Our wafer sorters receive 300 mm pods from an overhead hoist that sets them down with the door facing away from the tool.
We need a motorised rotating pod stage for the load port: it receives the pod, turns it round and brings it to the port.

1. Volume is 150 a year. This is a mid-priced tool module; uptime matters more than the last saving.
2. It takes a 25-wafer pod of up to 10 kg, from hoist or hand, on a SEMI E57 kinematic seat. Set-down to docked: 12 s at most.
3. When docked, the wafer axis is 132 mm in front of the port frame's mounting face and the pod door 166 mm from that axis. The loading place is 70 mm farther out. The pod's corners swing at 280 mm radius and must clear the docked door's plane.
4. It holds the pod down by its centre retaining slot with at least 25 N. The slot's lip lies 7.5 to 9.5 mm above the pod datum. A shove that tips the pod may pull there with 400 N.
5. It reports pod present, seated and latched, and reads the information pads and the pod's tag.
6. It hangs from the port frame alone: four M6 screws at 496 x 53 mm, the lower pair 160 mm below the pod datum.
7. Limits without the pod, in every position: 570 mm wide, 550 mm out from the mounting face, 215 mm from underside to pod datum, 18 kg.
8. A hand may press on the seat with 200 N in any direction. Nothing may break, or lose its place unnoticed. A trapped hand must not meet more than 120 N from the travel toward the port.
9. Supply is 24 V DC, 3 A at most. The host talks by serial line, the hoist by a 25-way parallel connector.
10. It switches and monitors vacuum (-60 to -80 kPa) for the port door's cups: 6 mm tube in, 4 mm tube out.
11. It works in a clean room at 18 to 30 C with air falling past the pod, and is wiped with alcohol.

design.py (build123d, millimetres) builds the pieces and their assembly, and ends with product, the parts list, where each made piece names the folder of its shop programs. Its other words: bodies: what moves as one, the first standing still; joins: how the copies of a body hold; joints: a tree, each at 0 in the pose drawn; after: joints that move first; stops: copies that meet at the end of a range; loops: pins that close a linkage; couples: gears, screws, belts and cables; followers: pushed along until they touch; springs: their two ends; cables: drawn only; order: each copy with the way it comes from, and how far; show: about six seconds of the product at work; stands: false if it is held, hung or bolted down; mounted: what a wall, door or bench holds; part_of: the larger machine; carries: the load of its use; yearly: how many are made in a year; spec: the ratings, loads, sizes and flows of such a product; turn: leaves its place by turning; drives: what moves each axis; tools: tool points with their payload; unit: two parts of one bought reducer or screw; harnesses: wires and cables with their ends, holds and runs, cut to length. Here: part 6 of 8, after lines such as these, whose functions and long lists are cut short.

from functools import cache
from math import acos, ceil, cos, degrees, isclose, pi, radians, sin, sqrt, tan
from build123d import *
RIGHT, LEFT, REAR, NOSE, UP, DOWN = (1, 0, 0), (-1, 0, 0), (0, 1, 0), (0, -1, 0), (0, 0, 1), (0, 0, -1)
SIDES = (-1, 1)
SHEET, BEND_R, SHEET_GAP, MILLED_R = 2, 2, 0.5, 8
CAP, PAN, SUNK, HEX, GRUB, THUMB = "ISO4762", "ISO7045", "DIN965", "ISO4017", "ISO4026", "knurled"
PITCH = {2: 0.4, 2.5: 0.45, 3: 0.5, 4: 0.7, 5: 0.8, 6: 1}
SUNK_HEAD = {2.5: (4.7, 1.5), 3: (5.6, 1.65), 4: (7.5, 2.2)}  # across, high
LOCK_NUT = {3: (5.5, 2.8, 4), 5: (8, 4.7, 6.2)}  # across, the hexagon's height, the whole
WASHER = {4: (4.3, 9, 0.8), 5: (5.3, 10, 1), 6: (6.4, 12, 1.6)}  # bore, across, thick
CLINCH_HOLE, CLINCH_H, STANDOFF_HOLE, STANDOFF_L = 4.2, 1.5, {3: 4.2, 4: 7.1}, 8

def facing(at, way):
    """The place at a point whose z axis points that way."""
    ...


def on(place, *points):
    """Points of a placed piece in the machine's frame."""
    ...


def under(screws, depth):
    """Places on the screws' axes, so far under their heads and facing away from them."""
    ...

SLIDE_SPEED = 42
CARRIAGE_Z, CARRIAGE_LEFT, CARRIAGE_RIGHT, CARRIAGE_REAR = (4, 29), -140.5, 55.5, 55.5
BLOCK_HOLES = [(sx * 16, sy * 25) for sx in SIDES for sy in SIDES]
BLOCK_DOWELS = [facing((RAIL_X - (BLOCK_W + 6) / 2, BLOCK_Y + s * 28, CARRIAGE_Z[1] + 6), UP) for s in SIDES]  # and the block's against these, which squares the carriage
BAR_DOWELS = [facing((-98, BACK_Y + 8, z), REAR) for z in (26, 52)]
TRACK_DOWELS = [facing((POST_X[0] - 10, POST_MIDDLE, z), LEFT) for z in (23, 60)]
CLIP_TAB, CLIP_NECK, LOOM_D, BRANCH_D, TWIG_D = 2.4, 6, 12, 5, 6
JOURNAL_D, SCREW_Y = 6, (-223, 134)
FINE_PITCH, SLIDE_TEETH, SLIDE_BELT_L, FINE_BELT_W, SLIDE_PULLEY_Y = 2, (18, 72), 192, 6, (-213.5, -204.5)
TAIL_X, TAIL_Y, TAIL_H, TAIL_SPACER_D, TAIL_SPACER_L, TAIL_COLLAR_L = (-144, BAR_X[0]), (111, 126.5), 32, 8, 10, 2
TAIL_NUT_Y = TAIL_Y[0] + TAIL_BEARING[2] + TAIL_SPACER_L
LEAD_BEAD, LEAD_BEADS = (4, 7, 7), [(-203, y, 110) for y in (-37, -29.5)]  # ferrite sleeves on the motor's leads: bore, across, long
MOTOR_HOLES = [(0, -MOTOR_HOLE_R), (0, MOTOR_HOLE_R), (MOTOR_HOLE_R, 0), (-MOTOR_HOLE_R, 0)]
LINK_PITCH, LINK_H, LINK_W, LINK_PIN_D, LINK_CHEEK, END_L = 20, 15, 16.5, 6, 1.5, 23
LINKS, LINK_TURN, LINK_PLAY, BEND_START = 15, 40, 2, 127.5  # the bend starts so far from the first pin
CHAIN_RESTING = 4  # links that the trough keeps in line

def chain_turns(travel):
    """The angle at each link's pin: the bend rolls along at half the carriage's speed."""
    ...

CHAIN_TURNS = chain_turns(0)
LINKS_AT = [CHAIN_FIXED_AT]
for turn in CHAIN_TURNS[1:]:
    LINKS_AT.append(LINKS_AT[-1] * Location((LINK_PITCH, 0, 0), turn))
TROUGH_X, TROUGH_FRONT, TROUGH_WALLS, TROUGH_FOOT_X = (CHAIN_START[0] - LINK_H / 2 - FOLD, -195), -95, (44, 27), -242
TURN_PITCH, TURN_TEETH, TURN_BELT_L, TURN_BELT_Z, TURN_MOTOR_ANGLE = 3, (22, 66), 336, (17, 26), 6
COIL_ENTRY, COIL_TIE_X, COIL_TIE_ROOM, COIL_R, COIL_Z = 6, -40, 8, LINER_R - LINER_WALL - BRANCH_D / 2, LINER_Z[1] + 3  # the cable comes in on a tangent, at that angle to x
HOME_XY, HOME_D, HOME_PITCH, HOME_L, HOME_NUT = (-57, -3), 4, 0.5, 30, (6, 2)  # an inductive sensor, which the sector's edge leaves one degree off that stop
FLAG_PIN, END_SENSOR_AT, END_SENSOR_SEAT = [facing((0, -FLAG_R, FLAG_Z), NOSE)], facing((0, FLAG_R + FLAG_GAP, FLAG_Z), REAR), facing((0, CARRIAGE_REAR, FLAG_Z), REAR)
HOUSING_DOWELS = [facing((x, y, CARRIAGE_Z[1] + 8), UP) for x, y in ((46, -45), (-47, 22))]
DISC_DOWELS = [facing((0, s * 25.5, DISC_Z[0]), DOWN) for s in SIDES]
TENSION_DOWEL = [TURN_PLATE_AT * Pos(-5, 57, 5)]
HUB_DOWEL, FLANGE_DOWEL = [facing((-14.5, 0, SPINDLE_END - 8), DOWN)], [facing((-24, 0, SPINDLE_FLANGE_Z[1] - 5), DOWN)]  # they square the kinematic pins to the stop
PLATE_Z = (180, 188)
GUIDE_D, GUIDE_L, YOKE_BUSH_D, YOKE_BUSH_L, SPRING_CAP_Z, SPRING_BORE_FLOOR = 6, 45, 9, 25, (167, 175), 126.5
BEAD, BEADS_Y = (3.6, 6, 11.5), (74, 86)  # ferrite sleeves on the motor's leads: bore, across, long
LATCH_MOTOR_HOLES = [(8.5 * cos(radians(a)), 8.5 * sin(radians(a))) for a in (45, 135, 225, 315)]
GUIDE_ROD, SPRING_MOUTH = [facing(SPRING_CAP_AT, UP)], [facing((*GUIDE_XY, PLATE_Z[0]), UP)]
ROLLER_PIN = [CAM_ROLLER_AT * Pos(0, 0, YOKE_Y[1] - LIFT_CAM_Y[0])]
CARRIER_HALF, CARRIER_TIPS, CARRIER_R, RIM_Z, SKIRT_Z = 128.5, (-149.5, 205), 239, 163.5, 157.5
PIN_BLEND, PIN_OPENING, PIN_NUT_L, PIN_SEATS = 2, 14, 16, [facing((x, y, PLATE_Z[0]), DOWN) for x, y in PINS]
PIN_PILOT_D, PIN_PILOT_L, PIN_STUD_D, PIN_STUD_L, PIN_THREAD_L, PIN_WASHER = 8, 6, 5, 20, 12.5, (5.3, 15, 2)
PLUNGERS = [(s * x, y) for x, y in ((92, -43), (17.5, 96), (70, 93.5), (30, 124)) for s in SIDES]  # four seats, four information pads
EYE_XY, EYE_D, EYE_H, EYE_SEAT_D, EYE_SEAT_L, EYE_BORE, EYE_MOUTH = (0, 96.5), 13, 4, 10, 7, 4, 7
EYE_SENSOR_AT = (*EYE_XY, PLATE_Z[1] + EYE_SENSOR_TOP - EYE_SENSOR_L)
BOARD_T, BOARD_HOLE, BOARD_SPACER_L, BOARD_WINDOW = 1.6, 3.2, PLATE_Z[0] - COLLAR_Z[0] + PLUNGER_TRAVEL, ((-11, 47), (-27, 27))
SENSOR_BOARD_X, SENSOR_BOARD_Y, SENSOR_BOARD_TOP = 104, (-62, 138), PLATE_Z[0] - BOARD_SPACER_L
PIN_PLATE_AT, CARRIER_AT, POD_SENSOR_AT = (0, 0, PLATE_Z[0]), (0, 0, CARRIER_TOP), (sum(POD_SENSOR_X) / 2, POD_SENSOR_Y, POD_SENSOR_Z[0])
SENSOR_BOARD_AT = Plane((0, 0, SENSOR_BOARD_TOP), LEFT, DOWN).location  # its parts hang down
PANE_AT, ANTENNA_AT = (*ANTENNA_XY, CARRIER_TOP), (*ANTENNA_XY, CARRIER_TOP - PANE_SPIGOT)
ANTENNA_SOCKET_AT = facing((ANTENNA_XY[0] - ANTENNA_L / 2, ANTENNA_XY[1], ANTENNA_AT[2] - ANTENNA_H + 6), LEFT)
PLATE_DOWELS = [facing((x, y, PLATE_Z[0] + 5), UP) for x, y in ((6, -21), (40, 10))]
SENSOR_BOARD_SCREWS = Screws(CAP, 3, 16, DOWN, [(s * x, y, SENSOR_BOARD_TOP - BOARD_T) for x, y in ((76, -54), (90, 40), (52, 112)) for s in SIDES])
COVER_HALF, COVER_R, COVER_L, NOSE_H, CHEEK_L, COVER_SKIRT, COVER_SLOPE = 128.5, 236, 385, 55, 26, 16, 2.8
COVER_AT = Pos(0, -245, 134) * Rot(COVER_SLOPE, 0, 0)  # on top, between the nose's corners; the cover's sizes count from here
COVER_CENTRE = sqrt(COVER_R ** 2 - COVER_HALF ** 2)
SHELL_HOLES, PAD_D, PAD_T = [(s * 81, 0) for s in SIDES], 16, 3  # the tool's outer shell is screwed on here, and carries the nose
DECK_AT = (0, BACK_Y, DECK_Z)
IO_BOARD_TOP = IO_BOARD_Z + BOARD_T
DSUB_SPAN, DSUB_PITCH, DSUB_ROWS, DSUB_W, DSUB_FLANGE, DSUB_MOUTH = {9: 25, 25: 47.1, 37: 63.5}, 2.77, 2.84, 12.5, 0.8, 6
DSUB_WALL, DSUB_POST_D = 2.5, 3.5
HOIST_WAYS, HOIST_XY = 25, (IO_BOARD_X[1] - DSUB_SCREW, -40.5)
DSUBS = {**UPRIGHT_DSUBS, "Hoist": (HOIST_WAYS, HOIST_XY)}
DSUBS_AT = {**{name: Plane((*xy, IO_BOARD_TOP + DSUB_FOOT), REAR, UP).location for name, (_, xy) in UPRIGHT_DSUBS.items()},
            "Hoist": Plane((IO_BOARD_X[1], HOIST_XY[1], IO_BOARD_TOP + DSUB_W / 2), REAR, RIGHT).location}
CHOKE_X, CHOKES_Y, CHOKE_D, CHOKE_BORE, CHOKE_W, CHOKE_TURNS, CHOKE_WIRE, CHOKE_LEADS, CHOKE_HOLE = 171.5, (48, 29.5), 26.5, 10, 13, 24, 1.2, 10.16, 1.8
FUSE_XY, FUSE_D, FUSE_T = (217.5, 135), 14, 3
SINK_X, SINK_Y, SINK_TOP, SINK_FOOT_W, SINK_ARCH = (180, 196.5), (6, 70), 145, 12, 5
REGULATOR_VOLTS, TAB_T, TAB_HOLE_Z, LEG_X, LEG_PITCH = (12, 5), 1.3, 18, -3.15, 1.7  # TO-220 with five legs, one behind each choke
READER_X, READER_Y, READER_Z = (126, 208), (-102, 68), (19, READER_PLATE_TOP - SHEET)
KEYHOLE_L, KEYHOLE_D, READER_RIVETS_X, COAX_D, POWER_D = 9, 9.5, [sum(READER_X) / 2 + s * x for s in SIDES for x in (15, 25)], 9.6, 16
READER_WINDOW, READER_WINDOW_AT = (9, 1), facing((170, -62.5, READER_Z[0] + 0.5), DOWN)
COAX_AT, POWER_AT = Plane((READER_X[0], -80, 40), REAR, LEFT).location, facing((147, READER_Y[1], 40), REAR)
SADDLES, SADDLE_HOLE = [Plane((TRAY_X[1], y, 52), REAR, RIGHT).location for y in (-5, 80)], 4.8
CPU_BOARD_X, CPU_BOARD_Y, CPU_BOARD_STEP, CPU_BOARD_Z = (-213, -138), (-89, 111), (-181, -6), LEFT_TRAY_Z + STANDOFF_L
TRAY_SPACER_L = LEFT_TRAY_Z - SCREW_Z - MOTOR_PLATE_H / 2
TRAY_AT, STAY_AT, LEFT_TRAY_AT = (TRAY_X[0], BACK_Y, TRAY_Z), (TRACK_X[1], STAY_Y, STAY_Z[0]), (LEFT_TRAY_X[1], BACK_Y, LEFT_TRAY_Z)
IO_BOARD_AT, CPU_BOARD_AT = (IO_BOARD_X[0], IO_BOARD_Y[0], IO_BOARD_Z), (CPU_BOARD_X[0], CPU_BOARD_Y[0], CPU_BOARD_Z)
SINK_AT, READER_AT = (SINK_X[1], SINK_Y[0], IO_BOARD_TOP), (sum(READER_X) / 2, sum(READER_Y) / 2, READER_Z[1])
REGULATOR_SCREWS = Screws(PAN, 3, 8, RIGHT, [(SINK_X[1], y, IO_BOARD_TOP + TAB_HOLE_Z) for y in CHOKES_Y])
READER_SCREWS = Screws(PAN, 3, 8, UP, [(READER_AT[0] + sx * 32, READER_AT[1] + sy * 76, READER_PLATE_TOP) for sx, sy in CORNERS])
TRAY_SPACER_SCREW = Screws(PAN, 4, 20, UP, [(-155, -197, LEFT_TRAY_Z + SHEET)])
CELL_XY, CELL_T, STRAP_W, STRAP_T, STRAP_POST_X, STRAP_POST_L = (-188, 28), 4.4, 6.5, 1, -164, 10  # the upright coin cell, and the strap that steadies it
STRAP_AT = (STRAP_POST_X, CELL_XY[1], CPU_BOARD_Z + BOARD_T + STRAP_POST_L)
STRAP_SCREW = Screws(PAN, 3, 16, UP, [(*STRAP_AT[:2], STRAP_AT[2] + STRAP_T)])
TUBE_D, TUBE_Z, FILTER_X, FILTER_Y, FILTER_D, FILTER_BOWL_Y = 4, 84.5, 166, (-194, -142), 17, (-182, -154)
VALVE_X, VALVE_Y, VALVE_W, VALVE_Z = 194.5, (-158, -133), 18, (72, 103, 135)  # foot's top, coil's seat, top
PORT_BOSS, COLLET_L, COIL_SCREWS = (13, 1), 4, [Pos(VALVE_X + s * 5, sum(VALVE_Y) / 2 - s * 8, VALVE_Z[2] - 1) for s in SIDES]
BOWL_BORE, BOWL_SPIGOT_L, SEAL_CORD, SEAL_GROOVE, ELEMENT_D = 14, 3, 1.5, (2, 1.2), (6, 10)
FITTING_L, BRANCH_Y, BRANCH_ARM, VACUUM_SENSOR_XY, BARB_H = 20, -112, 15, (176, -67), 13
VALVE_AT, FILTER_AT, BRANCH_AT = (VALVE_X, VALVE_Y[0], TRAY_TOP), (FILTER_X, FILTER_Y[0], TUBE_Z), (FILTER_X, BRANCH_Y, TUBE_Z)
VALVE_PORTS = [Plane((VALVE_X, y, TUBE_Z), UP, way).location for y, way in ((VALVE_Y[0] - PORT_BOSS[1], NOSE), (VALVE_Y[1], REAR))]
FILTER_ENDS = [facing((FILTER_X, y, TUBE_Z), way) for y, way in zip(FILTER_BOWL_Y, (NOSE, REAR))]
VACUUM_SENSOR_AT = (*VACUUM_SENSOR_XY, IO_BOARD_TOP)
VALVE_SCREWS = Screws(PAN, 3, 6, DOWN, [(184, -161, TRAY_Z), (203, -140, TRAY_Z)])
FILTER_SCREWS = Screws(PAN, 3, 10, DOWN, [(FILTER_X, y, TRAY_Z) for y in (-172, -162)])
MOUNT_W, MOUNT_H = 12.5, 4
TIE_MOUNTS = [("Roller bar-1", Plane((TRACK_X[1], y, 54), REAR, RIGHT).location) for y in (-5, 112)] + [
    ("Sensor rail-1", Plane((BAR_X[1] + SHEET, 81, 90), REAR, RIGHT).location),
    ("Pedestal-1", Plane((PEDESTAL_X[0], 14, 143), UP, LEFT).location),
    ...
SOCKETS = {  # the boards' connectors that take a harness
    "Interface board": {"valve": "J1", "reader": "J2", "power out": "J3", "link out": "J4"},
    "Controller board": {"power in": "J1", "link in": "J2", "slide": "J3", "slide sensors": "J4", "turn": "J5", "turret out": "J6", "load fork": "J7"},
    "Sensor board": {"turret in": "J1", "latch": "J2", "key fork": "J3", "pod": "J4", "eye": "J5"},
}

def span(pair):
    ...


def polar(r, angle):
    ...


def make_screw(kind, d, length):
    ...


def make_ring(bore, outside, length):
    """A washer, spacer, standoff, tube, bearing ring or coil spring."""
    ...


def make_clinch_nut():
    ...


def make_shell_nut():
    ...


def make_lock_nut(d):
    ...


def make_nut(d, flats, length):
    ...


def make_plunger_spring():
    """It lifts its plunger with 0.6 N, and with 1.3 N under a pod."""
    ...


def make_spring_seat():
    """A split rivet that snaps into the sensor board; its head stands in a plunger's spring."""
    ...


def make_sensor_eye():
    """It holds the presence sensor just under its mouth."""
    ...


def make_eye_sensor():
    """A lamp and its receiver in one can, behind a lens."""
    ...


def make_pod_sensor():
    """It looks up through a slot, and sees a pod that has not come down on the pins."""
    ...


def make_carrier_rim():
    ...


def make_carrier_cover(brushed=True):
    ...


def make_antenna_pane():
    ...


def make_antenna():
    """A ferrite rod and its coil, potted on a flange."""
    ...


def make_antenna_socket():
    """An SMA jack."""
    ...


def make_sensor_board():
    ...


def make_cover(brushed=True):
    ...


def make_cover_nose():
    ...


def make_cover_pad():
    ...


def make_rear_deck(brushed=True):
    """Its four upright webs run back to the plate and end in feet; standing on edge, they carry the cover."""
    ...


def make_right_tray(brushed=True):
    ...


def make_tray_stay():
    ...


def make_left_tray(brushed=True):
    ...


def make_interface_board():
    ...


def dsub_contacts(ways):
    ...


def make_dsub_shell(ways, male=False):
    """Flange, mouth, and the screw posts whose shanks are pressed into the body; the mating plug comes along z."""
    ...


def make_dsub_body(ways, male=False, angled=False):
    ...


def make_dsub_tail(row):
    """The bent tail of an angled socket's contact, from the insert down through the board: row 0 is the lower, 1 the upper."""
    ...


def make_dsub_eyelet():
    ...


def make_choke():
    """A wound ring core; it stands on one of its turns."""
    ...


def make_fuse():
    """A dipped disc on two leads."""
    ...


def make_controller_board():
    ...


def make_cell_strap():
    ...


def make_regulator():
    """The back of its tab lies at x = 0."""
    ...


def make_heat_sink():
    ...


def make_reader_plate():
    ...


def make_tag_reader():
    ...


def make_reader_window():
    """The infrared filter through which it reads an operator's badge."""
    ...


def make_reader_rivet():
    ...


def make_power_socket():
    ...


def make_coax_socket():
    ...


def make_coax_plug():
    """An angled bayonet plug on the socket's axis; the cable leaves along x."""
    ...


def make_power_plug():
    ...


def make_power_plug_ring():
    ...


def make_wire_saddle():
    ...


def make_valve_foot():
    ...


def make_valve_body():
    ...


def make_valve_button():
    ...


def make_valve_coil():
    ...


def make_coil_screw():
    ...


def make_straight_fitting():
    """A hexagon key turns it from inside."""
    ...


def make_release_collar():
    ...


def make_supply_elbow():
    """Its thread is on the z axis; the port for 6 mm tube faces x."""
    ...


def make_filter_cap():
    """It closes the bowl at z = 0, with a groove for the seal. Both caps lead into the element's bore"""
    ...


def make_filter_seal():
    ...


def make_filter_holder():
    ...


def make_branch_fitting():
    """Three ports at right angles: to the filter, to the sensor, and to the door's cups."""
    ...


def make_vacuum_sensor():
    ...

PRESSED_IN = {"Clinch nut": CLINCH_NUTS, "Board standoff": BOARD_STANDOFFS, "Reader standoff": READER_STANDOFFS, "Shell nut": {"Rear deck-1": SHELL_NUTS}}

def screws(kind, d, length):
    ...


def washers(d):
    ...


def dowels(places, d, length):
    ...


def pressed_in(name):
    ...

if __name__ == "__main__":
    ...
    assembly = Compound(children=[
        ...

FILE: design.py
        *[Pos(x, y, SENSOR_BOARD_TOP) * make_plunger_spring() for x, y in PLUNGERS],  # Plunger spring
        *[Pos(x, y, SENSOR_BOARD_TOP) * make_spring_seat() for x, y in PLUNGERS],  # Spring seat
        Pos(*EYE_XY, PLATE_Z[1]) * make_sensor_eye(),  # Sensor eye-1
        Location(EYE_SENSOR_AT) * make_eye_sensor(),  # Eye sensor-1
        Location(POD_SENSOR_AT) * make_pod_sensor(),  # Pod sensor-1
        SENSOR_BOARD_AT * make_sensor_board(),  # Sensor board-1
        *[place * make_ring(BOARD_HOLE, 6, BOARD_SPACER_L) for place in under(SENSOR_BOARD_SCREWS, BOARD_T)],  # Board spacer
        Location(CARRIER_AT) * make_carrier_cover(),  # Carrier cover-1
        *[Location((0, y, RIM_Z), angle) * make_carrier_rim() for y, angle in zip(CARRIER_TIPS, (0, 180))],  # Carrier rim
        Location(PANE_AT) * make_antenna_pane(),  # Antenna pane-1
        Location(ANTENNA_AT) * make_antenna(),  # Antenna-1
        ANTENNA_SOCKET_AT * make_antenna_socket(),  # Antenna socket-1
        COVER_AT * make_cover(),  # Cover-1
        COVER_AT * Pos(0, COVER_CENTRE - COVER_R, -NOSE_H) * make_cover_nose(),  # Cover nose-1
        *[COVER_AT * Pos(x, y, -SHEET - PAD_T) * make_cover_pad() for x, y in SHELL_HOLES],  # Cover pad
        Location(DECK_AT) * make_rear_deck(),  # Rear deck-1
        Location(TRAY_AT) * make_right_tray(),  # Right tray-1
        Location(STAY_AT) * make_tray_stay(),  # Tray stay-1
        Location(LEFT_TRAY_AT) * make_left_tray(),  # Left tray-1
        under(TRAY_SPACER_SCREW, SHEET)[0] * make_ring(4.3, 8, TRAY_SPACER_L),  # Tray spacer-1
        Location(IO_BOARD_AT) * make_interface_board(),  # Interface board-1
        DSUBS_AT["Inlet"] * make_dsub_shell(DSUBS["Inlet"][0], male=True),  # Inlet shell-1
        DSUBS_AT["Inlet"] * make_dsub_body(DSUBS["Inlet"][0], male=True),  # Inlet body-1
        DSUBS_AT["Host"] * make_dsub_shell(DSUBS["Host"][0]),  # Host shell-1
        DSUBS_AT["Host"] * make_dsub_body(DSUBS["Host"][0]),  # Host body-1
        DSUBS_AT["Port"] * make_dsub_shell(DSUBS["Port"][0]),  # Port shell-1
        DSUBS_AT["Port"] * make_dsub_body(DSUBS["Port"][0]),  # Port body-1
        DSUBS_AT["Hoist"] * make_dsub_shell(HOIST_WAYS),  # Hoist shell-1
        DSUBS_AT["Hoist"] * make_dsub_body(HOIST_WAYS, angled=True),  # Hoist body-1
        *[DSUBS_AT["Hoist"] * Pos(x, 0) * make_dsub_tail(0) for x, y in dsub_contacts(HOIST_WAYS) if y < 0],  # Hoist lower contact
        *[DSUBS_AT["Hoist"] * Pos(x, 0) * make_dsub_tail(1) for x, y in dsub_contacts(HOIST_WAYS) if y > 0],  # Hoist upper contact
        *[Pos(HOIST_XY[0], HOIST_XY[1] + s * DSUB_SPAN[HOIST_WAYS] / 2, IO_BOARD_TOP + DSUB_WALL) * make_dsub_eyelet() for s in SIDES],  # Hoist eyelet
        *[Plane((CHOKE_X, y, IO_BOARD_TOP + CHOKE_D / 2), DOWN, REAR).location * make_choke() for y in CHOKES_Y],  # Choke
        Pos(SINK_X[1] - SHEET, CHOKES_Y[0], IO_BOARD_TOP) * make_regulator(),  # Regulator 12 V-1
        Pos(SINK_X[1] - SHEET, CHOKES_Y[1], IO_BOARD_TOP) * make_regulator(),  # Regulator 5 V-1
        Pos(*FUSE_XY, IO_BOARD_TOP) * make_fuse(),  # Fuse-1
        Location(CPU_BOARD_AT) * make_controller_board(),  # Controller board-1
        Location(STRAP_AT) * make_cell_strap(),  # Cell strap-1
        under(STRAP_SCREW, STRAP_T)[0] * make_ring(BOARD_HOLE, 6, STRAP_POST_L),  # Strap post-1
        *[place * make_nut(3, 5.5, 2.4) for place in (facing((*STRAP_AT[:2], CPU_BOARD_Z), DOWN), *under(REGULATOR_SCREWS, SHEET + TAB_T))],  # Nut M3
        Location(SINK_AT) * make_heat_sink(),  # Heat sink-1
        Location(READER_AT) * make_reader_plate(),  # Reader plate-1
        Location(READER_AT) * make_tag_reader(),  # Tag reader-1
        READER_WINDOW_AT * make_reader_window(),  # Reader window-1
        *[facing((x, READER_Y[0], 38), NOSE) * make_reader_rivet() for x in READER_RIVETS_X],  # Reader rivet
        COAX_AT * make_coax_socket(),  # Coax socket-1
        COAX_AT * make_coax_plug(),  # Coax plug-1
        POWER_AT * make_power_socket(),  # Power socket-1
        POWER_AT * make_power_plug(),  # Power plug-1
        POWER_AT * make_power_plug_ring(),  # Power plug ring-1
        *[place * make_wire_saddle() for place in SADDLES],  # Wire saddle
        Location(VALVE_AT) * make_valve_foot(),  # Valve foot-1
        Location(VALVE_AT) * make_valve_body(),  # Valve body-1
        Location(VALVE_AT) * make_valve_coil(),  # Valve coil-1
        *[place * make_coil_screw() for place in COIL_SCREWS],  # Coil screw
        facing((VALVE_X, VALVE_Y[0], 98.5), NOSE) * make_valve_button(),  # Valve button-1
        VALVE_PORTS[0] * make_straight_fitting(),  # Straight fitting-1
        VALVE_PORTS[0] * Pos(0, 0, FITTING_L) * make_release_collar(),  # Release collar-1
        VALVE_PORTS[1] * make_supply_elbow(),  # Supply elbow-1
        Location(FILTER_AT) * make_filter_holder(),  # Filter holder-1
        *[place * make_lock_nut(3) for place in under(FILTER_SCREWS, SHEET + 3)],  # Lock nut M3
        facing((FILTER_X, FILTER_BOWL_Y[0], TUBE_Z), REAR) * make_ring(BOWL_BORE, FILTER_D, span(FILTER_BOWL_Y)),  # Filter bowl-1
        facing((FILTER_X, FILTER_BOWL_Y[0] + BOWL_SPIGOT_L, TUBE_Z), REAR) * make_ring(*ELEMENT_D, span(FILTER_BOWL_Y) - 2 * BOWL_SPIGOT_L),  # Filter element-1
        *[place * make_filter_cap() for place in FILTER_ENDS],  # Filter cap
        *[place * Pos(0, 0, -SEAL_GROOVE[0] / 2) * make_filter_seal() for place in FILTER_ENDS],  # Filter seal
        Location(BRANCH_AT) * make_branch_fitting(),  # Branch fitting-1
        Location(VACUUM_SENSOR_AT) * make_vacuum_sensor(),  # Vacuum sensor-1
        *[place * make_clinch_nut() for place in pressed_in("Clinch nut")],  # Clinch nut
        *[place * make_ring(3, STANDOFF_HOLE[3], STANDOFF_L) for place in pressed_in("Board standoff")],  # Board standoff
        *[place * make_ring(4, STANDOFF_HOLE[4], STANDOFF_L) for place in pressed_in("Reader standoff")],  # Reader standoff
        *[place * make_shell_nut() for place in pressed_in("Shell nut")],  # Shell nut
        *washers(4),  # Washer M4
        *washers(6),  # Washer M6
        *dowels(TRACK_DOWELS + BLOCK_DOWELS, 6, 20),  # Dowel 6x20
        *dowels(BAR_DOWELS + HOUSING_DOWELS + HUB_DOWEL + FLANGE_DOWEL + FLAG_PIN, 4, 16),  # Dowel 4x16
        *dowels(DISC_DOWELS + TENSION_DOWEL + PLATE_DOWELS + ROLLER_PIN, 3, 10),  # Dowel 3x10
        *dowels(GUIDE_ROD, GUIDE_D, GUIDE_L),  # Guide rod
        *screws(CAP, 2, 10),  # Cap screw M2x10
        *screws(CAP, 3, 6),  # Cap screw M3x6
        *screws(CAP, 3, 8),  # Cap screw M3x8
        *screws(CAP, 3, 10),  # Cap screw M3x10
        *screws(CAP, 3, 12),  # Cap screw M3x12
        *screws(CAP, 3, 16),  # Cap screw M3x16
        *screws(CAP, 3, 35),  # Cap screw M3x35
        *screws(CAP, 4, 10),  # Cap screw M4x10
        *screws(CAP, 4, 12),  # Cap screw M4x12
        *screws(CAP, 4, 16),  # Cap screw M4x16
        *screws(CAP, 4, 20),  # Cap screw M4x20
        *screws(CAP, 4, 35),  # Cap screw M4x35
        *screws(CAP, 4, 40),  # Cap screw M4x40
        *screws(CAP, 5, 20),  # Cap screw M5x20
        *screws(CAP, 5, 25),  # Cap screw M5x25
        *screws(CAP, 5, 30),  # Cap screw M5x30
        *screws(CAP, 5, 35),  # Cap screw M5x35
        *screws(CAP, 6, 10),  # Cap screw M6x10
        *screws(CAP, 6, 20),  # Cap screw M6x20
        *screws(CAP, 6, 35),  # Cap screw M6x35
        *screws(PAN, 3, 6),  # Pan screw M3x6
        *screws(PAN, 3, 8),  # Pan screw M3x8
        *screws(PAN, 3, 10),  # Pan screw M3x10
        *screws(PAN, 3, 16),  # Pan screw M3x16
        *screws(PAN, 4, 8),  # Pan screw M4x8
        *screws(PAN, 4, 20),  # Pan screw M4x20
        *screws(SUNK, 2.5, 8),  # Countersunk screw M2.5x8
        *screws(SUNK, 3, 8),  # Countersunk screw M3x8
        *screws(SUNK, 3, 10),  # Countersunk screw M3x10
        *screws(SUNK, 3, 12),  # Countersunk screw M3x12
        *screws(SUNK, 4, 16),  # Countersunk screw M4x16
        *screws(HEX, 4, 10),  # Hexagon bolt M4x10
        *screws(THUMB, 3, 6),  # Thumb screw M3x6
        *screws(GRUB, 3, 3),  # Set screw M3x3
        *screws(GRUB, 3, 4),  # Set screw M3x4
        *screws(GRUB, 3, 5),  # Set screw M3x5
    ])


# ================================================================ product
def copies(name, *numbers):
    return [f"{name}-{n}" for n in numbers]


def ones(*names):
    return [f"{name}-1" for name in names]


def made(material, finish, *names):
    return {name: {"folder": name.lower().replace(" ", "_"), "material": material, "finish": finish} for name in names}


def bought(what, material, finish, grams, threads=()):
    return {"bought": what, "material": material, "finish": finish, "grams": grams, **({"threads": list(threads)} if threads else {})}


def thread(d, start, way, length, male=False, pitch=None):
    return {"male": male, "d": d, "pitch": pitch or PITCH[d], "from": list(Vector(start)), "to": list(Vector(start) + Vector(way) * length)}


def bought_screw(kind, d, length):
    if kind not in (SUNK, THUMB):
        return {"bought": f"{kind} M{d}x{length}", "finish": "stainless steel"}
    what, shank = (f"cross-recessed countersunk screw {kind}", length - SUNK_HEAD[d][1]) if kind == SUNK else (f"{kind} socket screw", length)
    return bought(f"{what} M{d}x{length}", "stainless steel", "stainless steel", round(make_screw(kind, d, length).volume * 0.0079, 1), [thread(d, (0, 0, -length), UP, shank, True)])


def threads_for(screws, origin, grip, length):
    """The tapped holes of a bought unit that stands unturned at that origin."""
    return [thread(screws.d, Vector(seat) - Vector(screws.way) * grip - Vector(origin), -Vector(screws.way), length) for seat in screws.seats]


def put(what, way=None, travel=40, **more):
    names = [what] if isinstance(what, str) else what
    return {"put": names, **({"from": list(way), "travel": travel} if way is not None else {}), **more}


def fasten(screws):
    return put(screws.copies, screws.way, screws.length + 1)


def with_washers(screws):
    return [put(screws.washers, screws.way, 10), fasten(screws)]


def group(name, *steps):
    return {"group": name, "steps": list(steps)}


def inserts(sheet):
    """The nuts and standoffs that are pressed into a sheet: copy, and the way that it comes from."""
    found = []
    for name, sheets in PRESSED_IN.items():
        owners = [(owner, place) for owner, places in sheets.items() for place in places]
        found += [(f"{name}-{k + 1}", tuple(Plane(place).z_dir * (-1 if name == "Shell nut" else 1))) for k, (owner, place) in enumerate(owners) if owner == sheet]
    return found


def with_inserts(sheet):
    return [put(sheet), *[put(copy, way, 5) for copy, way in inserts(sheet)]]


def hinge(name, base, moves, at, axis, **more):
    return {"name": name, "type": "hinge", "on": base, "moves": moves, "at": list(at), "axis": list(axis), **more}


def slide(name, base, moves, at, axis, **more):
    return {**hinge(name, base, moves, at, axis, **more), "type": "slide"}


def sliding(start, stop):
    count = ceil(abs(stop - start) / (1.5 * LINK_PITCH))
    travels = [start + (stop - start) * (k + 1) / count for k in range(count)]
    return [{"move": {"slide": travel, **{f"link {n}": chain_turns(travel)[n - 1] - CHAIN_TURNS[n - 1] for n in FREE_LINKS if n not in CLOSING_LINKS}},
             "seconds": round(abs(stop - start) / count / SLIDE_SPEED + 0.005, 2), "steady": True} for travel in travels]


def end(copy, by, at, out, row=None, **more):
    return {"on": copy, "by": by, "at": list(at), "out": list(out), **({"row": list(row)} if row else {}), **more}


def sockets(*names, **more):
    return {name: {"board": f"{board}-1", "ref": refs[name], **more} for name in names for board, refs in SOCKETS.items() if name in refs}


def hold(at, along, **by):
    return {"at": list(at), "along": list(along), **by}


def clips(name, places, d):
    return {f"{name.lower()} {k + 1}": hold(*on(place, (0, d / 2 + CLIP_NECK, (d + CLIP_TAB) / 2)), Plane(place).x_dir, by=f"{name}-{k + 1}") for k, place in enumerate(places)}


def tied(number, bundle):
    """A bundle of that diameter on a tie mount."""
    place = TIE_MOUNTS[number - 1][1]
    return hold(*on(place, (0, 0, MOUNT_H + bundle / 2)), Plane(place).x_dir, tie=f"Tie mount-{number}")


def wires(first, pin, second, size, amps, colours, second_pin=1):
    """Wires from pin to pin in a row, a colour for each net."""
    return [[net, f"{first}.{pin + k}", f"{second}.{second_pin + k}", f"{size} {colour}", amps] for k, (net, colour) in enumerate(colours.items())]


def cores(colours, amps, pin=1, second_pin=None):
    """A cable's cores on pins in a row, which are the same at both ends unless a second is given."""
    return [[net, str(pin + k), str((second_pin or pin) + k), colour, amps] for k, (net, colour) in enumerate(colours.items())]


def motor_cores(axis):
    return {f"{axis}_M1": "red", f"{axis}_M2": "black"}


def encoder_cores(axis, supply="+5V_AUX"):
    return {"GND": "black", f"{axis}_A": "yellow", supply: "violet", f"{axis}_B": "blue"}


def sensor_cores(net, supply="+5V_AUX"):
    return {supply: "brown", net: "black", "GND": "blue"}


def turn_cables(first, pin, second, second_pin):
    """The turn motor's twisted pair, and its encoder's cable, whose screen has a pin of its own and is grounded at the controller alone."""
    ends = {"from": first, "to": second}
    return [{"kind": "2x0.25 twisted pair flex", "d": 2.6, **ends, "cores": cores(motor_cores("TURN"), 0.6, pin, second_pin)},
            {"kind": "4x0.08 screened robot cable", "d": 3, **ends,
             "cores": [*cores(encoder_cores("TURN", "+5V_FRONT"), 0.03, pin + 2, second_pin + 2), *cores({"GND": "screen"}, 0.01, pin + 6, second_pin + 6)]}]


def bus_cable(first, second):
    return {"kind": "2x0.14 twisted pair flex", "d": 2, "from": first, "to": second, "cores": cores(BUS_CORES, 0.02, 3)}


def coax_cable(first, second):
    return {"kind": "coax", "d": 1.8, "from": first, "to": second, "amps": 0.3}


def tube(name, first, second, *way):
    """A vacuum tube between two ports, each given by its copy, its mouth and the way that it faces."""
    return {"name": name, "ends": {key: end(copy, "fitting", at, out) for key, (copy, at, out) in zip("ab", (first, second))},
            "runs": [["a", *way, "b"]], "cables": [{"kind": "pale green PU hose", "d": TUBE_D, "from": "a", "to": "b"}]}


PLATE_ALLOY, SHEET_ALLOY, STAINLESS, ACETAL = "aluminium 6061-T6", "aluminium 5052-H32", "stainless steel 303", "acetal (POM)"
STRONG_STAINLESS = "stainless steel 17-4PH"  # bar as sold in condition H1150
SLIDE_MOTOR = "DC gear motor 24 V 15 W, 6.3:1, 1000 rpm, 0.14 N m, with encoder"
TURN_MOTOR = "DC gear motor 24 V 8 W, 187:1, 32 rpm, 1.0 N m, with encoder"
LATCH_MOTOR = "DC gear motor 22 mm 24 V 5 W, 231:1, 27 rpm, 0.7 N m, with encoder"
SCREW_SET = "lead screw 9.5 x 10.16, four starts, with flanged polymer nut"
CHAIN = f"energy chain {LINK_H} x {LINK_W}, pitch {LINK_PITCH}, R28, {LINKS} links with end brackets"
READER, ANTENNA, POWER_PLUG = "pod tag reader 134 kHz, 24 V 2 W", "ferrite rod antenna 134 kHz, potted, with SMA jack", "round cable plug M16, 5 pins"
VALVE, FILTER, FITTING = "three-port solenoid valve for vacuum, M5, 24 V 4 W, with foot", "in-line vacuum filter for 4 mm tube", "push-in fitting M5 for 4 mm tube"
DSUB_NAMES = {name: f"D-sub {DSUBS[name][0]} {kind} for boards, with screw posts"
              for name, kind in (("Inlet", "upright plug"), ("Host", "upright socket"), ("Port", "upright socket"), ("Hoist", "angled socket"))}
HOIST_CONTACTS = [*copies("Hoist eyelet", 1, 2), *copies("Hoist lower contact", *range(1, HOIST_WAYS // 2 + 1)), *copies("Hoist upper contact", *range(1, HOIST_WAYS // 2 + 2))]
MOTOR_THREADS = [thread(3, (x, y, 0), DOWN, 6) for x, y in MOTOR_HOLES]
EACH_PLUNGER, EACH_LINK = range(1, len(PLUNGERS) + 1), range(1, len(LINKS_AT) + 1)
FREE_LINKS, CLOSING_LINKS = EACH_LINK[CHAIN_RESTING:], (CHAIN_RESTING + 1, 10)
# The coil opens from 2.7 turns to 2.2 as the carrier turns; the drum would take 725 of cable and the wall 810
CABLE_COIL = [list(polar(50 - 5.1 * wrap / 360, 90 + COIL_ENTRY - wrap) + (0, 0, COIL_Z)) for wrap in range(60, 960, 30)]
HOME_PLUG_AT = (-62, 24, CARRIAGE_Z[1] + 3.5)  # the turn sensors' plug pair lies on the carriage
CHAIN_PLUG_AT, CHAIN_COAX_AT = (sum(TROUGH_X) / 2, 52, 21), (TROUGH_X[0] + 7, 52, 32)  # the flexing loom is unplugged in the trough
TURN_SENSOR_CORES, BUS_CORES = {**sensor_cores("TURN_HOME", "+24V_HOME"), "TURN_END": "white"}, {"BUS_A": "white", "BUS_B": "blue"}
READER_CABLE_D, READER_CORES = 4.2, {"+24V_TAG": "red", "GND": "black", "TAG_TX": "orange", "TAG_RX": "yellow"}
REGULATORS = [f"Regulator {volts} V-1" for volts in REGULATOR_VOLTS]
SHEETS_WITH_INSERTS = ones("Sensor rail", "Carrier cover", "Rear deck", "Heat sink", "Right tray", "Tray stay", "Left tray", "Chain trough", "Tow bracket")

product = {
    "name": "Rotating pod stage of a 300 mm load port",
    "yearly": 150,
    "part_of": "wafer sorter's load port",
    "stands": False,
    "mounted": ["Back plate-1"],
    "pieces": {
        **made(PLATE_ALLOY, "aluminium", "Back plate", "Rail bar", "Roller bar", "Bar post", "Slide motor plate", "Tail block", "Nut bracket", "Front stop", "Screw pulley",
               "Carriage", "Bearing housing", "Spindle pulley", "Bearing spacer", "Outer spacer", "Turn motor plate", "Tension block", "Roller plate",
               "Bearing cap", "Latch motor plate", "Yoke", "Cable arm", "Pin plate"),
        **made(PLATE_ALLOY, "#b3ad92 aluminium", "Pedestal"),
        **made(SHEET_ALLOY, "aluminium", "Loom bridge", "Sensor rail", "Chain trough", "Tow bracket", "Cable dish", "Coil lid", "Rack cover", "Rear deck", "Right tray", "Left tray",
               "Tray stay", "Heat sink", "Reader plate", "Belt guide", "Home ring"),
        **made(SHEET_ALLOY, "#b9bab8 paint", "Cover", "Cover nose", "Cover pad"),
        **made(SHEET_ALLOY, "#8891a6 paint", "Carrier cover", "Carrier rim"),
        **made(STAINLESS, "stainless steel", "Spindle", "Spring cap"),
        **made(STRONG_STAINLESS, "stainless steel", "Camshaft"),
        **made(STRONG_STAINLESS, "polished stainless steel", "Latch key"),
        "Kinematic pin": {**made(STAINLESS, "polished stainless steel", "Kinematic pin")["Kinematic pin"], "threads": [thread(PIN_STUD_D, (0, 0, -PIN_STUD_L), UP, PIN_THREAD_L, True)]},
        **made("stainless steel 430", "stainless steel", "Stop disc"),  # ferritic, for the home sensor's full reach
        **made("stainless steel 304", "stainless steel", "Cell strap", "Latch spring", "Rack spring", "Plunger spring"),
        **made("bronze CuSn12", "bronze", "Key rack", "Front bush", "Key bush", "Yoke bush"),
        **made("brass C360", "brass", "Roller stud"),
        **made(ACETAL, "black plastic", "Plunger", "Antenna pane", "Sensor holder"),
        **made(ACETAL, "white plastic", "Sensor eye", "Foot bush", "Dish liner"),
        **made(ACETAL, "#eeb211 plastic", "Turn stop"),
        **made("FR4", "#1f5a35 plastic", "Sensor board", "Interface board", "Controller board"),
        "Rail": bought("profile rail size 20 x 297", "steel", "steel", 640),
        "Ball block": bought("long narrow ball block for profile rail size 20", "steel", "steel", 390, [thread(5, (x, y, 0), UP, 8) for x, y in BLOCK_HOLES]),
        "Lead screw": bought(SCREW_SET, "stainless steel", "stainless steel", 145,
                             [thread(5, (0, 0, SCREW_Y[0]), UP, SLIDE_PULLEY_Y[0] + 1 - SCREW_Y[0], True), thread(5, (0, 0, SCREW_Y[1]), DOWN, SCREW_Y[1] + 1 - TAIL_NUT_Y, True)]),
        "Lead nut": bought(SCREW_SET, ACETAL, "black plastic", 8),
        "Slide gearbox": bought(SLIDE_MOTOR, "steel", "aluminium", 80, MOTOR_THREADS),
        "Slide motor": bought(SLIDE_MOTOR, "steel", "#cdbb72 steel", 200),
        "Slide motor shaft": bought(SLIDE_MOTOR, "steel", "steel", 5),
        "Turn gearbox": bought(TURN_MOTOR, "steel", "aluminium", 100, MOTOR_THREADS),
        "Turn motor": bought(TURN_MOTOR, "steel", "#cdbb72 steel", 180),
        "Turn motor shaft": bought(TURN_MOTOR, "steel", "steel", 14),
        "Latch motor": bought(LATCH_MOTOR, "steel", "blackened steel", 105, [thread(2, (x, y, 0), DOWN, 5) for x, y in LATCH_MOTOR_HOLES]),
        "Latch motor can": bought(LATCH_MOTOR, "steel", "#cdbb72 steel", 25),
        "Latch motor shaft": bought(LATCH_MOTOR, "steel", "steel", 3),
        **{name: bought(f"ferrite sleeve {d} x {bore} x {length}", "ferrite", "#3c3c3e paint", 1) for name, (bore, d, length) in (("Ferrite bead", BEAD), ("Lead bead", LEAD_BEAD))},
        "Slide motor pulley": bought("flanged timing pulley, pitch 2, 18 teeth, bore 5, with hub insert", ACETAL, "#e3e1d4 plastic", 3, [thread(3, (5.5, 0, 5.5), LEFT, 3)]),
        "Turn motor pulley": bought("flanged timing pulley, pitch 3, 22 teeth, bore 8", "aluminium", "#f0efe9 aluminium", 12, [thread(3, (7.5, 0, 21), LEFT, 3.5)]),
        "Slide belt": bought(f"timing belt {SLIDE_BELT_L} x {FINE_BELT_W}, pitch {FINE_PITCH}", "rubber", "black rubber", 2),
        "Turn belt": bought(f"timing belt {TURN_BELT_L} x {span(TURN_BELT_Z)}, pitch {TURN_PITCH}", "rubber", "black rubber", 7),
        "Keeper washer": bought("large washer ISO7093 M4", "stainless steel", "stainless steel", 0.8),
        "Pulley key": bought("parallel key 2 x 2 x 8", "steel", "steel", 0.3),
        **{f"{name} {ring}": {"bought": f"BEARING {size}"} for name, size in (("Head bearing", 626), ("Tail bearing", 696), ("Spindle bearing", 6008), ("Roller", 626), ("Cam roller", 623))
           for ring in ("inner", "outer")},
        "Chain link": bought(CHAIN, "PA6", "#2c2c30 plastic", 2.6),
        **{name: bought(CHAIN, "PA6", "#2c2c30 plastic", 3.5) for name in ("Chain fixed end", "Chain moving end")},
        "Slide sensor": bought("slotted light sensor 5 V, slot 5, ears along the slot, with socket", "PC", "black plastic", 3),
        "Key sensor": bought("slotted light sensor 5 V, slot 5, two beams, ears across the slot", "PC", "black plastic", 3),
        "Eye sensor": bought("reflective light sensor 5 V with lens, can 4.7, focus 4 mm, reach 10 mm, with leads", "steel", "nickel", 0.5),

        "Spring seat": bought("nylon snap rivet for a 3.2 hole, head 5", "PA6", "black plastic", 0.1),
        "Pod sensor": bought("reflective light sensor 5 V, reach 30 mm", "PBT", "black plastic", 3),
        "Home sensor": bought("inductive sensor M4 x 0.5, 24 V, PNP, reach 1 mm", "stainless steel", "stainless steel", 3, [thread(HOME_D, (0, 0, 0), UP, HOME_L, True, HOME_PITCH)]),
        "Home sensor nut": bought("thin nut M4 x 0.5", "stainless steel", "stainless steel", 0.3, [thread(HOME_D, (0, 0, 0), UP, HOME_NUT[1], pitch=HOME_PITCH)]),
        "Loom clip": bought(f"nylon P-clip {LOOM_D}", "PA6", "white plastic", 1.2),
        "Cable clip": bought(f"nylon P-clip {BRANCH_D}", "PA6", "black plastic", 0.6),
        "Motor clip": bought(f"nylon P-clip {TWIG_D}", "PA6", "black plastic", 0.5),
        "Tie mount": bought(f"self-adhesive nylon cable tie mount {MOUNT_W}", "PA6", "white plastic", 0.3),
        "Wire saddle": bought("push-in nylon wire saddle 20 x 10", "PA6", "white plastic", 0.8),
        "Antenna": bought(ANTENNA, "ABS", "black plastic", 55),
        "Antenna socket": bought(ANTENNA, "brass", "brass", 2),
        "Tag reader": bought(READER, "ABS", "black plastic", 290, threads_for(READER_SCREWS, READER_AT, SHEET, 8)),
        "Reader window": bought(READER, "PC", "#5a2230 plastic", 0.1),
        "Reader rivet": bought(READER, "steel", "steel", 0.5),
        "Coax socket": bought(READER, "brass", "nickel", 8),
        "Power socket": bought(READER, "brass", "nickel", 12, [thread(POWER_D, (0, 0, 4), UP, 8, True, 0.75)]),
        "Coax plug": bought("angled BNC plug", "brass", "nickel", 25),
        "Power plug": bought(POWER_PLUG, "PA6", "black plastic", 14),
        "Power plug ring": bought(POWER_PLUG, "brass", "nickel", 12, [thread(POWER_D, (0, 0, 6), UP, 6, pitch=0.75)]),
        "Valve foot": bought(VALVE, "steel", "nickel", 15, [*threads_for(VALVE_SCREWS, VALVE_AT, SHEET, 3)[:1], *threads_for(VALVE_SCREWS, VALVE_AT, SHEET, 7.5)[1:]]),
        "Valve body": bought(VALVE, "aluminium", "#dedac8 paint", 30, [thread(5, port.position - Vector(VALVE_AT), -Plane(port).z_dir, 5) for port in VALVE_PORTS]),
        "Valve coil": bought(VALVE, "PBT", "black plastic", 45),
        "Valve button": bought(VALVE, ACETAL, "#f07818 plastic", 0.1),
        "Coil screw": bought(VALVE, "steel", "nickel", 1),
        "Straight fitting": bought(FITTING, "brass", "nickel", 4, [thread(5, (0, 0, 0), DOWN, 3.5, True)]),
        "Release collar": bought(FITTING, ACETAL, "white plastic", 0.2),
        "Supply elbow": bought("push-in elbow M5 for 6 mm tube", "PBT", "#dcdcd4 plastic", 5, [thread(5, (0, 0, 0), DOWN, 3.5, True)]),
        "Filter holder": bought(f"snap-in holder for a filter {FILTER_D} across", ACETAL, "#cfcfc6 plastic", 4),
        "Filter bowl": bought(FILTER, "PC", "clear", 2.5),
        "Filter cap": bought(FILTER, "PBT", "#e9e5d5 plastic", 3),
        "Filter element": bought(FILTER, "HDPE", "#f1ecd6 plastic", 0.6),
        "Filter seal": bought(FILTER, "rubber", "black rubber", 0.1),
        "Branch fitting": bought("push-in corner union, three ports for 4 mm tube, with post", "PBT", "#dcdcd4 plastic", 7),
        "Vacuum sensor": bought("board pressure sensor 0 to -115 kPa, 5 V, with barb", "PPS", "black plastic", 2),
        **{f"{name} {half}": bought(DSUB_NAMES[name], material, finish, round(DSUB_SPAN[ways] / 8))
           for name, (ways, _) in DSUBS.items() for half, material, finish in (("shell", "steel", "nickel"), ("body", "PBT", "black plastic"))},
        **{f"Hoist {row} contact": bought(DSUB_NAMES["Hoist"], "brass", "nickel", grams) for row, grams in (("lower", 0.025), ("upper", 0.045))},
        "Hoist eyelet": bought(DSUB_NAMES["Hoist"], "brass", "brass", 0.1),
        "Choke": bought("upright toroid choke 100 uH, 5 A", "copper", "copper", 24),
        **{f"Regulator {volts} V": bought(f"step-down regulator LM2576T-{volts}, {volts} V 3 A, TO-220", "PPS", "black plastic", 2) for volts in REGULATOR_VOLTS},
        "Fuse": bought("resettable fuse 3 A, 30 V, radial", "copper", "#b9822a paint", 1.5),
        "Board spacer": bought(f"round spacer 6 x 3.2 x {BOARD_SPACER_L}", "aluminium", "aluminium", 0.5),
        "Strap post": bought(f"round spacer 6 x 3.2 x {STRAP_POST_L}", "aluminium", "aluminium", 0.6),
        "Tail spacer": bought(f"round spacer 8 x 6.1 x {TAIL_SPACER_L}", "stainless steel", "stainless steel", 1.7),
        "Tail collar": bought(f"round spacer 8 x 6.1 x {TAIL_COLLAR_L}", "stainless steel", "stainless steel", 0.3),
        "Tray spacer": bought(f"round spacer 8 x 4.3 x {TRAY_SPACER_L:g}", "aluminium", "aluminium", 1),
        "Pin washer": bought("thick washer DIN7349 M5", "stainless steel", "stainless steel", 2.4),
        "Pin nut": bought(f"threaded hexagon spacer M5 x {PIN_NUT_L}, 8 across", "stainless steel", "stainless steel", 5, [thread(PIN_STUD_D, (0, 0, 0), UP, PIN_NUT_L)]),
        "Shell nut": bought("self-clinching threaded bush M6 x 13.5", "stainless steel", "stainless steel", 10, [thread(6, (0, 0, 0), DOWN, 13.5)]),
        **{name: {"bought": size} for name, size in {
            "Buffer": "FOOT 10x3", "Nut M3": "ISO4032 M3", "Retaining clip": "DIN6799 4", "Clinch nut": "CLINCH M3", "Board standoff": f"STANDOFF M3x{STANDOFF_L}",
            "Reader standoff": f"STANDOFF M4x{STANDOFF_L}", **{f"Dowel {size}": f"ISO2338 {size}" for size in ("3x10", "4x16", "6x20")},
            "Guide rod": f"ISO2338 {GUIDE_D}x{GUIDE_L}", **{f"Washer M{d}": f"ISO7089 M{d}" for d in WASHER}, **{f"Lock nut M{d}": f"ISO10511 M{d}" for d in LOCK_NUT}}.items()},
